Pipe fitters cut steel pipe on a threading machine that turns it in a chuck at 36 to 54 rpm. The operator lowers a wheel cutter over the turning pipe and squeezes it with a hand screw until it parts. We need the bare frame of that cutter, for new machines and as a spare. Owners move their present fittings onto it, so these are fixed:

- **Feed screw:** M20 x 2.5, right-hand.
- **Cutter wheel:** 42 mm across, 19 mm over its hub. Its 3/8 inch pin has a head with flats 11 mm apart, and 41 mm from head to clip.
- **Roller housing:** its T-slot wraps two rails, 8 mm thick and 36 mm over both, with their pipe-side faces 35 mm from the screw's axis. It bears on the outer 5 mm of each side and is relieved 3 mm between. Its lips are 13 mm long and hook on from the pipe's side. It needs 100 mm of rail overall.
- **Support arm:** round 25 mm shank with a 10 mm retaining pin, whose centre is 7 mm from the shank's end. The frame slides on it to follow the pipe.

The frame lives among cutting oil, swarf and knocks.

| Need | Target or limit |
|---|---|
| Pipe, outside diameter | 10.3 to 60.3 mm |
| Clearance round the largest pipe | at least 2 mm |
| Feed force in use | up to 5 kN |
| Overload without permanent set | 10 kN |
| Slide along the arm | at least 30 mm |
| Turning on the arm | within 0.5° either way |
| Wheel pin to screw axis | crossing within 0.5 mm, square within 0.5° |
| Room on the carriage | 350 x 120 x 50 mm |
| Mass | at most 2.5 kg |
| Made in a year | 5,000 |

The designer's answer:

**What the pipe and the force ask for**

The frame holds a screw at one end and a wheel at the other, with the pipe between them. The feed force tries to push the two ends apart. In use that is 5 kN; I size for 10 kN, because a hand screw is easily forced.

The chuck fixes the pipe's axis, so the frame has to find its own place. Between the largest and smallest pipe the wheel's edge moves by the difference in radius, 30.15 - 5.15 = 25 mm. The slide on the arm must cover this with some to spare for backing off. The side of the pipe toward the rollers moves by 50 mm relative to the wheel, and the rails must cover that.

**Open on one side**

A closed frame with a tie on each side of the pipe would be lightest. At 10 kN and 100 MPa, each tie needs only 50 mm², an 8 mm rod. But the pipe would have to be threaded in from its free end, and the operator lowers this cutter over a pipe that is already turning. So the frame is a C, and its back works in bending.

I measure X along the screw from the mouth of its thread, and Y from the screw's axis toward the back. The largest pipe reaches Y = 30.15. The housing fixes the rails' bearing faces at Y = 35, and the cast middle between them stands proud at 33. That leaves the pipe 2.85 mm. The back starts at Y = 37.5 and ends at 87.

The arm's socket could sit on the outside of the back, which would shorten the frame. Its barrel is 41 mm across, though. With 87 mm from the screw's axis to the back's rim and 16.5 mm of boss on the open side, the depth would be about 145 mm, against 120 allowed. I put the socket in line with the screw, behind the wheel, and accept a length of 310 mm.

**A back that bends without being heavy**

A plain slab 24 mm thick and 49.5 mm deep has a section of 1,190 mm². I thin the middle to about 12 mm and keep a thick flange by the pipe and a round rim outside, which leaves about 840 mm². Over the 119 mm of the rails alone, the slab would add 350 x 119 mm³ of iron, or 0.3 kg. That would take the frame from 2.25 to 2.55 kg, over the limit.

The weakest plain section is just past the rails' end by the jaw. It is 44.5 mm deep, with an area of about 750 mm² and a second moment of about 130,000 mm⁴. Its centroid lies 57 mm from the screw's axis and 21 mm from the inner edge. At 10 kN the inner edge sees 10,000 x 57 x 21 / 130,000 = 92 MPa from bending, plus 12 MPa from direct tension, so about 105 MPa.

The rails' ends concentrate this. I estimate about 220 MPa there, still to be tested. Ductile iron of grades 400 to 500 yields at 250 to 320 MPa, so by this estimate the weakest grade has 30 MPa in hand. Cast aluminium yields at about 200 MPa and would take a set. Grey iron could break when the cutter is dropped. I choose ductile iron.

**Rails with a door in them**

Each rail is milled to a rib 8 mm thick and 5 mm high, 36 mm over both. They run from X = 67 to 186. A gap from 144 to 159 lets the housing's 13 mm lips pass behind the ribs. The bars have a 3 mm blend at the foot, since the gap and the ends lie on the tension side of the back.

**Keeping the wheel straight and within reach**

The wheel turns between two cheeks, each with a raised hub. The hubs stand 20 mm apart, so the 19 mm wheel floats 1 mm and follows its own groove. They can therefore stay as cast. The pocket is 50 mm across at the middle plane and clears the wheel's edge by 4 mm.

The jaw's noses are milled back to X = 206.5. The wheel's edge is at 193.5, so it stands 13 mm proud and reaches small pipe. Above the noses, an arc of 50 mm radius makes room for large pipe.

Each cheek is 10.5 mm thick at the pin. At 10 kN it carries 5,000 / (9.525 x 10.5) = 50 MPa in bearing. If the pin turned, it would wear the holes, so its flatted head lies in an 11 mm groove milled along the screw's axis. A faced pad under the lower cheek takes the clip, 41 mm from the groove's floor.

**Sliding on the arm without turning**

The socket is bored 25 mm and is 68 mm deep. A slot 10.1 mm wide in its upper wall takes the retaining pin and gives it 39 mm of travel. The 0.1 mm of play lets the frame turn by 0.05 / 12.5, or 0.23° either way. A separate key would do the same job, but the retaining pin is there already.

If the pin is left out, the shank must not run into the wheel. The bore ends at a shoulder at X = 242, which is 6.5 mm short of the wheel's edge. In normal use the slot's end stops the pin 1 mm before the shank touches that shoulder.

**One casting, four set-ups**

Milled from a 310 x 107.5 x 43.5 mm block, the frame would start at over 10 kg and lose nearly four fifths of it. A forging can't form the wheel's pocket. At 5,000 a year I sand-cast it, with the mould parted on the middle plane. That asks for 2° of draft, blended joints and no undercuts outside. One core makes the pocket, the hubs and a 21 mm hole through the socket, which leaves 2 mm a side to bore. Rails, jaw and clip pad also carry about 2 mm of stock.

The cheeks are heavy places behind thinner walls: 13 and 12.5 mm as cast, fed through about 8 mm. An iron chill on each makes them freeze first.

The casting is painted, then machined, so fitting faces stay bare and are oiled:

1. The socket is bored and reamed while its wall is still whole. From then on the frame sits on a mandrel against the shoulder.
2. The boss is tapped right through, about 55 mm of thread, in line with the socket.
3. The lower rail, jaw and clip pad are milled from below.
4. The upper rail, the pin's groove and the slot are milled from above, and both cheeks are drilled and reamed in one pass.

**Putting the cutter together**

The frame ships alone, and no part is bought for it. The owner passes the housing's lips through the gap, runs in the screw, then fits the wheel, pin and clip. The socket goes onto the arm, and the retaining pin is screwed in through the slot. A pipe scored for one turn shows whether the groove meets itself.

**Check against the brief**

| Target | Verdict |
|---|---|
| Pipe 10.3 to 60.3 mm | Met: the throat takes the largest, and the wheel stands 13 mm past the noses for the smallest |
| Clearance, 2 mm | Met: 2.85 mm at the rail bars, the tightest place |
| 5 kN in use | To be tested; about 110 MPa estimated at the rails' ends |
| 10 kN without set | To be tested; about 220 MPa estimated, against a yield of at least 250 |
| Slide, 30 mm | Met: 39 mm |
| Turning, 0.5° | Met: 0.23° from the slot's play |
| Pin to screw axis | To be measured; both are cut on the same mandrel |
| Present fittings | Met by size, with an M20 x 2.5 right-hand thread and rails 119 mm overall against 100; the lips' hold at the gap is open |
| 350 x 120 x 50 mm | Met: 310 x 107.5 x 43.5 mm |
| 2.5 kg | Met: 2.25 kg |
| 5,000 a year | Suits sand casting; capacity not checked |
| Oil, swarf and knocks | Not shown: the paint needs an oil test, the open slot a swarf trial and the frame a drop test |

Some weak spots stay open. Past about 11 kN the corners at the rails' ends can yield; if the 10 kN test leaves a set, they need a larger blend. A lip that crosses the gap has no rail behind it, so the housing's steadiness there needs a trial. It can also come off there: before release I must work out which pipes bring the lips to the gap, and move the gap if any are cut there. With the arm drawn fully out, only about 26 mm of the shank is still guided; the tilt this allows must be worked out from the shank's tolerance. The chills may leave a hard skin on the pads, so these are cut with carbide. The thread's inner exit keeps a square edge, which needs a chamfer. The first castings should be sectioned through the cheeks, where the back joins the socket, and through the boss, which is cast solid and likely to freeze last. If it is porous, it needs its own feeder.

design.py (build123d, millimetres) builds the pieces and their assembly, and ends with product, the parts list, where each made piece names the folder of its shop programs. Its other words: order: each copy with the way it comes from, and how far; stands: false if it is held, hung or bolted down; mounted: what a wall, door or bench holds; part_of: the larger machine; yearly: how many are made in a year; spec: the ratings, loads, sizes and flows of such a product.

FILE: design.py
import functools
from math import cos, radians, sin, tan

from build123d import *


# X runs along the feed screw from the boss's mouth, Y toward the back; the mould parts on Z = 0.
DRAFT, STOCK, PRINT = 2, 2, 32  # degrees; machining stock; length of the core's prints
LEAN = tan(radians(DRAFT))
FEED_FORCE = 5000  # newtons between the thread and the wheel pin

# Back, from boss to head: inner edge x, y; outer edge x, y; half thickness of flange, web and rim, which the
# section's curve meets within 0.7; how far the flange's edge is rounded
BACK = [
    (54, 2, 12.5, 2, 11, 8.5, 10, 6),
    (54, 12, 12.5, 13, 11.5, 8, 10, 6),
    (55, 21, 12.5, 25, 12, 6.5, 10, 4.5),
    (57.5, 27, 13, 38, 12, 5.5, 10, 3.5),
    (60, 31.5, 17, 52, 12, 5.5, 10, 3.5),
    (64, 34.5, 27.5, 66.5, 12, 5.5, 10, 3.5),
    (71, 36.5, 46.5, 76.5, 12, 5.5, 10, 3.5),
    (84, 37.5, 72, 83, 12, 5.5, 10, 3.5),
    (103, 37.5, 100, 86, 12, 5.5, 10, 3.5),
    (128, 37.5, 128, 87, 12, 5.5, 10, 3.5),
    (153, 37.5, 156, 86, 12, 5.5, 10, 3.5),
    (174, 37.5, 182, 83.5, 12, 5.5, 10, 3.5),
    (188, 37.5, 204, 79, 12, 5.5, 10, 3.5),
    (198, 34.5, 221.5, 71.5, 12, 5.5, 10, 3.5),
    (205, 27.5, 234, 61, 12.5, 6, 10, 3.5),
    (208.5, 18, 242.5, 49.5, 14, 7.5, 10, 5),
    (213.5, 8, 251, 39.5, 14.5, 9, 10, 6),
    (226, 1, 261, 31.5, 13.5, 9.5, 10, 6),
    (246, -3, 273, 26.5, 12, 10, 10, 5),
    (268, -6, 287, 22.5, 10, 10, 10, 4),
    (293, -9, 303, 17, 8, 9, 9, 3),
]

# Screw boss: x, radius; it is drawn long, blended to the back and then cut to length
BOSS = [(-0.5, 14.5), (16, 16), (33, 16.5), (50, 16), (66, 15)]
BOSS_LENGTH, BOSS_BLEND, BOSS_MOUTH_EDGE, BOSS_INNER_EDGE = 56.5, 7, 3, 2
THREAD, PITCH, THREAD_MOUTH = 20, 2.5, 21.5  # ISO 261 M20 x 2.5 for the feed screw, tapped right through

# Head, from nose to tail: x; y at the open side and at the back; half thickness; fullness (2 is round)
HEAD = [
    (194, -4, 11, 14, 2.6),
    (204, -12.5, 18, 17, 2.8),
    (215, -17.5, 21, 19.5, 2.7),
    (228, -19, 21.5, 20, 2.3),
    (243, -20, 21, 20.5, 2),
    (260, -20.5, 20.5, 20.5, 2),
    (277, -20, 20, 20, 2),
    (294, -18.5, 18.5, 18.5, 2),
    (310, -17, 17, 17, 2),
]
LENGTH, HEAD_HALF = HEAD[-1][0], max(row[3] for row in HEAD)
HEAD_BLEND, TAIL_EDGE = 8, 3

# Rails: two cast bars, each milled on both sides to an 8 x 5 rib for the roller housing's T-slot
RAIL_RUNS = [(67, 144), (159, 186)]
BAR_FRONT, BAR_BACK, BAR_CORNER, BAR_BLEND = 33, 45.5, 3.5, 3
RAIL_FRONT, RAIL_BACK, RAIL_TOP, RAIL_LAND = 35, 43, 18, 13

# Jaw: POCKET and HOOD are radius from the pin and height; for a cutter wheel 42 across and 19 over its hub
PIN_X, PIN_D = 214.5, 25.4 * 3 / 8  # reamed H7 for a 3/8 inch clevis pin
PIN_AXIS, PIN_PLANE = Axis((PIN_X, 0, 0), (0, 0, 1)), Plane.XZ.shift_origin((PIN_X, 0, 0))
NOSE_X, RELIEF_FROM, RELIEF_R, RELIEF_ANGLE = 206.5, 7, 50, 26
POCKET = [(10, 12.5), (16, 10), (21, 5.5), (24, 2.5), (25, 0)]
POCKET_OPENS, LIP_EDGE = 225, 1.5  # degrees from X, toward the pipe and the open side; radius of the cheeks' lips
HOOD, HOOD_ARC, HOOD_BLEND = [(10, 17.5), (18, 13.5), (26, 6.5), (29, 0)], 150, 3  # its lip is 4 thick so that it fills
HUB_R, HUB_Z, HUB_FOOT, HUB_EDGE = 8.5, 10, (11, 13), 2  # the hubs stay as cored and painted; the wheel floats between them on its pin
PAD_R, PAD_TOP, PAD_EDGE, PAD_BLEND = 11, 23, 6, 5  # on the upper cheek
SEAT_W, SEAT_Z, SEAT_END = 11, 20.5, 231
CLIP_R, CLIP_Z, CLIP_BLEND = 7, 20.5, 2  # faced pad under the lower cheek, for the pin's clip

# Socket, 25 H7 for the support arm's shank; its shoulder stops the shank 6.5 short of the wheel
SOCKET_D, SOCKET_MOUTH, SOCKET_LEAD, SHOULDER_X = 25, 27.5, 60, 242  # a round bore, bored and reamed, with a lead-in
CORE_D, CORE_END = 21, 226  # the cored hole runs on past the shoulder into the pocket

# Travel slot; the arm's retaining pin, 10 across and screwed in through it, keeps the wheel square to the pipe
SLOT_W, SLOT_ENDS = 10.1, (250, 289)  # through the upper wall only


def faired(rows):
    """The rows with one more between each two, on the smooth curve through them."""
    padded = [[2 * a - b for a, b in zip(*rows[:2])], *rows, [2 * b - a for a, b in zip(*rows[-2:])]]
    between = [[(9 * (b + c) - a - d) / 16 for a, b, c, d in zip(*padded[i:i + 4])] for i in range(len(rows) - 1)]
    return [row for pair in zip(rows, between) for row in pair] + [rows[-1]]


def back_section(x0, y0, x1, y1, flange, web, rim, edge):
    """The upper half of a section of the back, from just under the parting: inner face, flange, hollow web, round rim."""
    across = Vector(x1 - x0, y1 - y0)
    depth = across.length
    crest = depth - rim
    inner = [(LEAN * z, z) for z in (-3, 0, 3, flange - edge, flange + 0.5)]
    flank = [(edge + 1, flange + 0.2), (0.25 * crest, 0.6 * flange + 0.4 * web), (0.6 * crest, 1.3 * web - 0.3 * rim), (crest - 0.2 * rim, 1.1 * rim)]
    outer = [(depth - 0.35 * rim, 0.9 * rim), *((depth - LEAN * z, z) for z in (0.35 * rim, -1, -3))]
    poles = inner + flank + outer
    spans = len(poles) - 3
    with BuildSketch(Plane((x0, y0), x_dir=across, z_dir=across.cross(Vector(0, 0, 1)))) as section:
        with BuildLine():
            BSpline(poles, [0] * 3 + list(range(spans + 1)) + [spans] * 3, 3)
            Line(poles[0], poles[-1])
        make_face()
    return section.sketch


def oval(x, y0, y1, half, fullness, lean):
    """A section across the screw's axis; it leans, so that a barrel's end has draft."""
    points = []
    for angle in range(-90, 270, 15):
        c, s = cos(radians(angle)), sin(radians(angle))
        r = (abs(c) ** fullness + abs(s) ** fullness) ** (-1 / fullness)
        points.append(Vector((y0 + y1) / 2 + (y1 - y0) / 2 * r * c, half * r * s))
    with BuildSketch(Plane((x, 0, 0), x_dir=(0, 1, 0), z_dir=(1, 0, lean))) as section:
        with BuildLine():
            add(Edge.make_spline(points, periodic=True, parameters=list(range(len(points) + 1))))
        make_face()
    return section.sketch


def jaw_outline(stock=0):
    """What is cut from the jaw: flat noses, and an arc that clears the pipe."""
    with BuildSketch() as outline:
        with BuildLine():
            nose = Line((NOSE_X - stock, -30), (NOSE_X - stock, RELIEF_FROM))
            relief = JernArc(nose @ 1, nose % 1, RELIEF_R - stock, RELIEF_ANGLE)
            Polyline(relief @ 1, (NOSE_X - 20, (relief @ 1).Y), (NOSE_X - 20, -30), nose @ 0)
        make_face()
    return outline.sketch


def seams(half, x0, x1):
    """The edges between x0 and x1 along which something stands on the back."""
    skin = half.faces().filter_by(GeomType.BSPLINE).sort_by(SortBy.AREA)[-1]
    return skin.edges().filter_by(lambda e: e.center().Z > 1 and x0 < e.center().X < x1)


def end_edges(half, x):
    """The edges round a barrel's end at x, off the parting."""
    end = half.faces().filter_by(GeomType.PLANE).sort_by_distance((x, 0, 8))[0]
    return end.edges().filter_by(lambda e: e.center().Z > 1)


def pocket(wall):
    """A room round the pin with these radii and heights, run on out of the jaw."""
    mouth = Vector(1, 0, 0).rotate(Axis.Z, POCKET_OPENS)
    with BuildPart() as room:
        with BuildSketch(Plane((PIN_X, 0, 0), x_dir=Vector(0, 0, 1).cross(mouth), z_dir=mouth)):
            with BuildLine():
                curve = Spline(wall + [(r, -z) for r, z in wall[-2::-1]], tangents=[(1, 0), (-1, 0)], tangent_scalars=(1, 1))
                Polyline(curve @ 0, (0, wall[0][1]), (0, -wall[0][1]), curve @ 1)
            make_face()
        revolve(axis=PIN_AXIS, revolution_arc=180)
        extrude(room.faces().filter_by(Axis((0, 0, 0), mouth)), amount=PRINT, dir=mouth)
    return room.part


def wheel_room():
    """The wheel's pocket, less a hub on each cheek."""
    with BuildPart() as room:
        add(pocket(POCKET))
        with BuildSketch(PIN_PLANE) as hub:
            Polygon((0, HUB_Z), (HUB_R, HUB_Z), HUB_FOOT, (0, HUB_FOOT[1]), align=None)
            fillet(hub.vertices().sort_by_distance((HUB_R, HUB_Z))[0], HUB_EDGE)
            mirror(about=Plane.XZ)
        revolve(axis=PIN_AXIS, mode=Mode.SUBTRACT)
    return room.part


@functools.cache
def casting():
    """The frame as it is cast, less the socket's cored hole, with stock on the rails, the jaw and the clip's pad."""
    with BuildPart() as body:
        # Upper half: back, head, boss and rail bars, blended into each other
        loft([back_section(*row) for row in faired(BACK)])
        loft([oval(*row, LEAN) for row in faired(HEAD)])
        loft([oval(x, -r, r, r, 2, -LEAN) for x, r in faired(BOSS)])
        with BuildSketch():
            for x0, x1 in RAIL_RUNS:
                with Locations((x0, BAR_FRONT)):
                    RectangleRounded(x1 - x0, BAR_BACK - BAR_FRONT, BAR_CORNER, align=Align.MIN)
        extrude(amount=RAIL_TOP + STOCK, taper=DRAFT)
        split(bisect_by=Plane.XY)
        fillet(seams(body, 0, BOSS_LENGTH), BOSS_BLEND)
        fillet(seams(body, BOSS_LENGTH, RAIL_RUNS[-1][1] + 5), BAR_BLEND)
        fillet(seams(body, PIN_X, LENGTH), HEAD_BLEND)
        # Barrel ends
        with Locations(Location((BOSS_LENGTH, 0, 0), (0, -DRAFT, 0))):
            Box(20, 48, 48, align=(Align.MIN, Align.CENTER, Align.CENTER), mode=Mode.SUBTRACT)
        for x, edge in (0, BOSS_MOUTH_EDGE), (BOSS_LENGTH, BOSS_INNER_EDGE), (LENGTH, TAIL_EDGE):
            fillet(end_edges(body, x), edge)
        # Hood over the wheel, on the side of the back
        with BuildSketch(PIN_PLANE):
            with BuildLine():
                Spline(HOOD)
                Polyline(HOOD[0], (HOOD[0][0], 0), HOOD[-1])
            make_face()
        revolve(axis=PIN_AXIS, revolution_arc=HOOD_ARC)
        fillet(body.edges(Select.NEW).sort_by(Axis.X)[1:], HOOD_BLEND)
        mirror(about=Plane.XY)
        # Pad for the pin's head
        with BuildSketch(PIN_PLANE) as pad:
            Polygon((0, 0), (PAD_R + LEAN * PAD_TOP, 0), (PAD_R, PAD_TOP), (0, PAD_TOP), align=None)
            fillet(pad.vertices().sort_by_distance((PAD_R, PAD_TOP))[0], PAD_EDGE)
        revolve(axis=PIN_AXIS)
        fillet(body.edges(Select.NEW), PAD_BLEND)
        # Pad for the pin's clip
        with BuildSketch(PIN_PLANE):
            Polygon((0, 0), (0, -CLIP_Z - STOCK), (CLIP_R, -CLIP_Z - STOCK), (CLIP_R + LEAN * CLIP_Z, 0), align=None)
        revolve(axis=PIN_AXIS)
        fillet(body.edges(Select.NEW), CLIP_BLEND)
        # The jaw's cast face, and the wheel's pocket with its rounded lips
        extrude(jaw_outline(STOCK), amount=30, both=True, taper=-DRAFT, mode=Mode.SUBTRACT)
        add(wheel_room(), mode=Mode.SUBTRACT)
        fillet(body.edges(Select.NEW).filter_by(lambda e: e.center().X > NOSE_X and e.center().Y < 0), LIP_EDGE)
    return body.part


def make_frame():
    with BuildPart() as frame:
        add(casting())
        # Rails
        with BuildSketch(Plane.YZ.offset(RAIL_RUNS[0][0] - 3)):
            with Locations((BAR_FRONT - 1, RAIL_LAND)):
                Rectangle(BAR_BACK - BAR_FRONT + 4, 10, align=Align.MIN)
            with Locations((RAIL_FRONT, 0)):
                Rectangle(RAIL_BACK - RAIL_FRONT, RAIL_TOP, align=Align.MIN, mode=Mode.SUBTRACT)
            mirror(about=Plane.XZ)
        extrude(amount=RAIL_RUNS[-1][1] - RAIL_RUNS[0][0] + 6, mode=Mode.SUBTRACT)
        # Jaw face, pin seat, face of the clip's pad, pin hole
        extrude(jaw_outline(), amount=30, both=True, mode=Mode.SUBTRACT)
        with BuildSketch(Plane.XY.offset(SEAT_Z)):
            with Locations((SEAT_END, 0)):
                SlotOverall(40, SEAT_W, align=(Align.MAX, Align.CENTER))
        extrude(amount=10, mode=Mode.SUBTRACT)
        with Locations((PIN_X, 0, -CLIP_Z)):
            Cylinder(CLIP_R + 2 * CLIP_BLEND, 2 * STOCK, align=(Align.CENTER, Align.CENTER, Align.MAX), mode=Mode.SUBTRACT)
        with Locations((PIN_X, 0)):
            Hole(PIN_D / 2)
        # Cored hole, socket and travel slot
        with Locations(Plane.YZ.offset(LENGTH)):
            Hole(CORE_D / 2, LENGTH - CORE_END)
            CounterSinkHole(SOCKET_D / 2, SOCKET_MOUTH / 2, LENGTH - SHOULDER_X, SOCKET_LEAD)
        with BuildSketch():
            with Locations((sum(SLOT_ENDS) / 2, 0)):
                SlotCenterToCenter(SLOT_ENDS[1] - SLOT_ENDS[0], SLOT_W)
        extrude(amount=30, mode=Mode.SUBTRACT)
        # Feed thread
        with Locations(Plane.ZY):
            CounterSinkHole(THREAD / 2, THREAD_MOUTH / 2, BOSS_LENGTH + 1, 90)
    return frame.part


if __name__ == "__main__":
    frame = make_frame()
    assembly = Compound(children=[
        Location((0, 0, HEAD_HALF), (0, 0, 90)) * frame,  # Frame-1
    ])

product = {
    "name": "Pipe cutter frame",
    "yearly": 5000,
    "part_of": "wheel cutter of a pipe threading machine",
    "pieces": {"Frame": {"folder": "frame", "material": "ductile iron", "finish": "#ee3a2a paint",  # the machined faces are bare and oiled
                         "threads": [{"male": False, "d": THREAD, "pitch": PITCH, "from": [0, 0, 0], "to": [BOSS_LENGTH, 0, 0]}]}},
    "order": [{"put": ["Frame-1"]}],
    "stands": False,
    "mounted": ["Frame-1"],  # it isn't fixed: it slides and swings on the machine's support arm
    "spec": {"size": [107, LENGTH, 44], "grams": 2250, "mates": [["Frame-1", f"M{THREAD}"]],
             "loads": [{"on": "Frame-1", "newtons": FEED_FORCE, "way": [0, -1, 0], "at": [0, BOSS_LENGTH / 2, HEAD_HALF]},
                       *({"on": "Frame-1", "newtons": FEED_FORCE / 2, "way": [0, 1, 0], "at": [0, PIN_X + PIN_D / 2, HEAD_HALF + side * (HUB_Z + SEAT_Z) / 2]} for side in (1, -1))]},
}
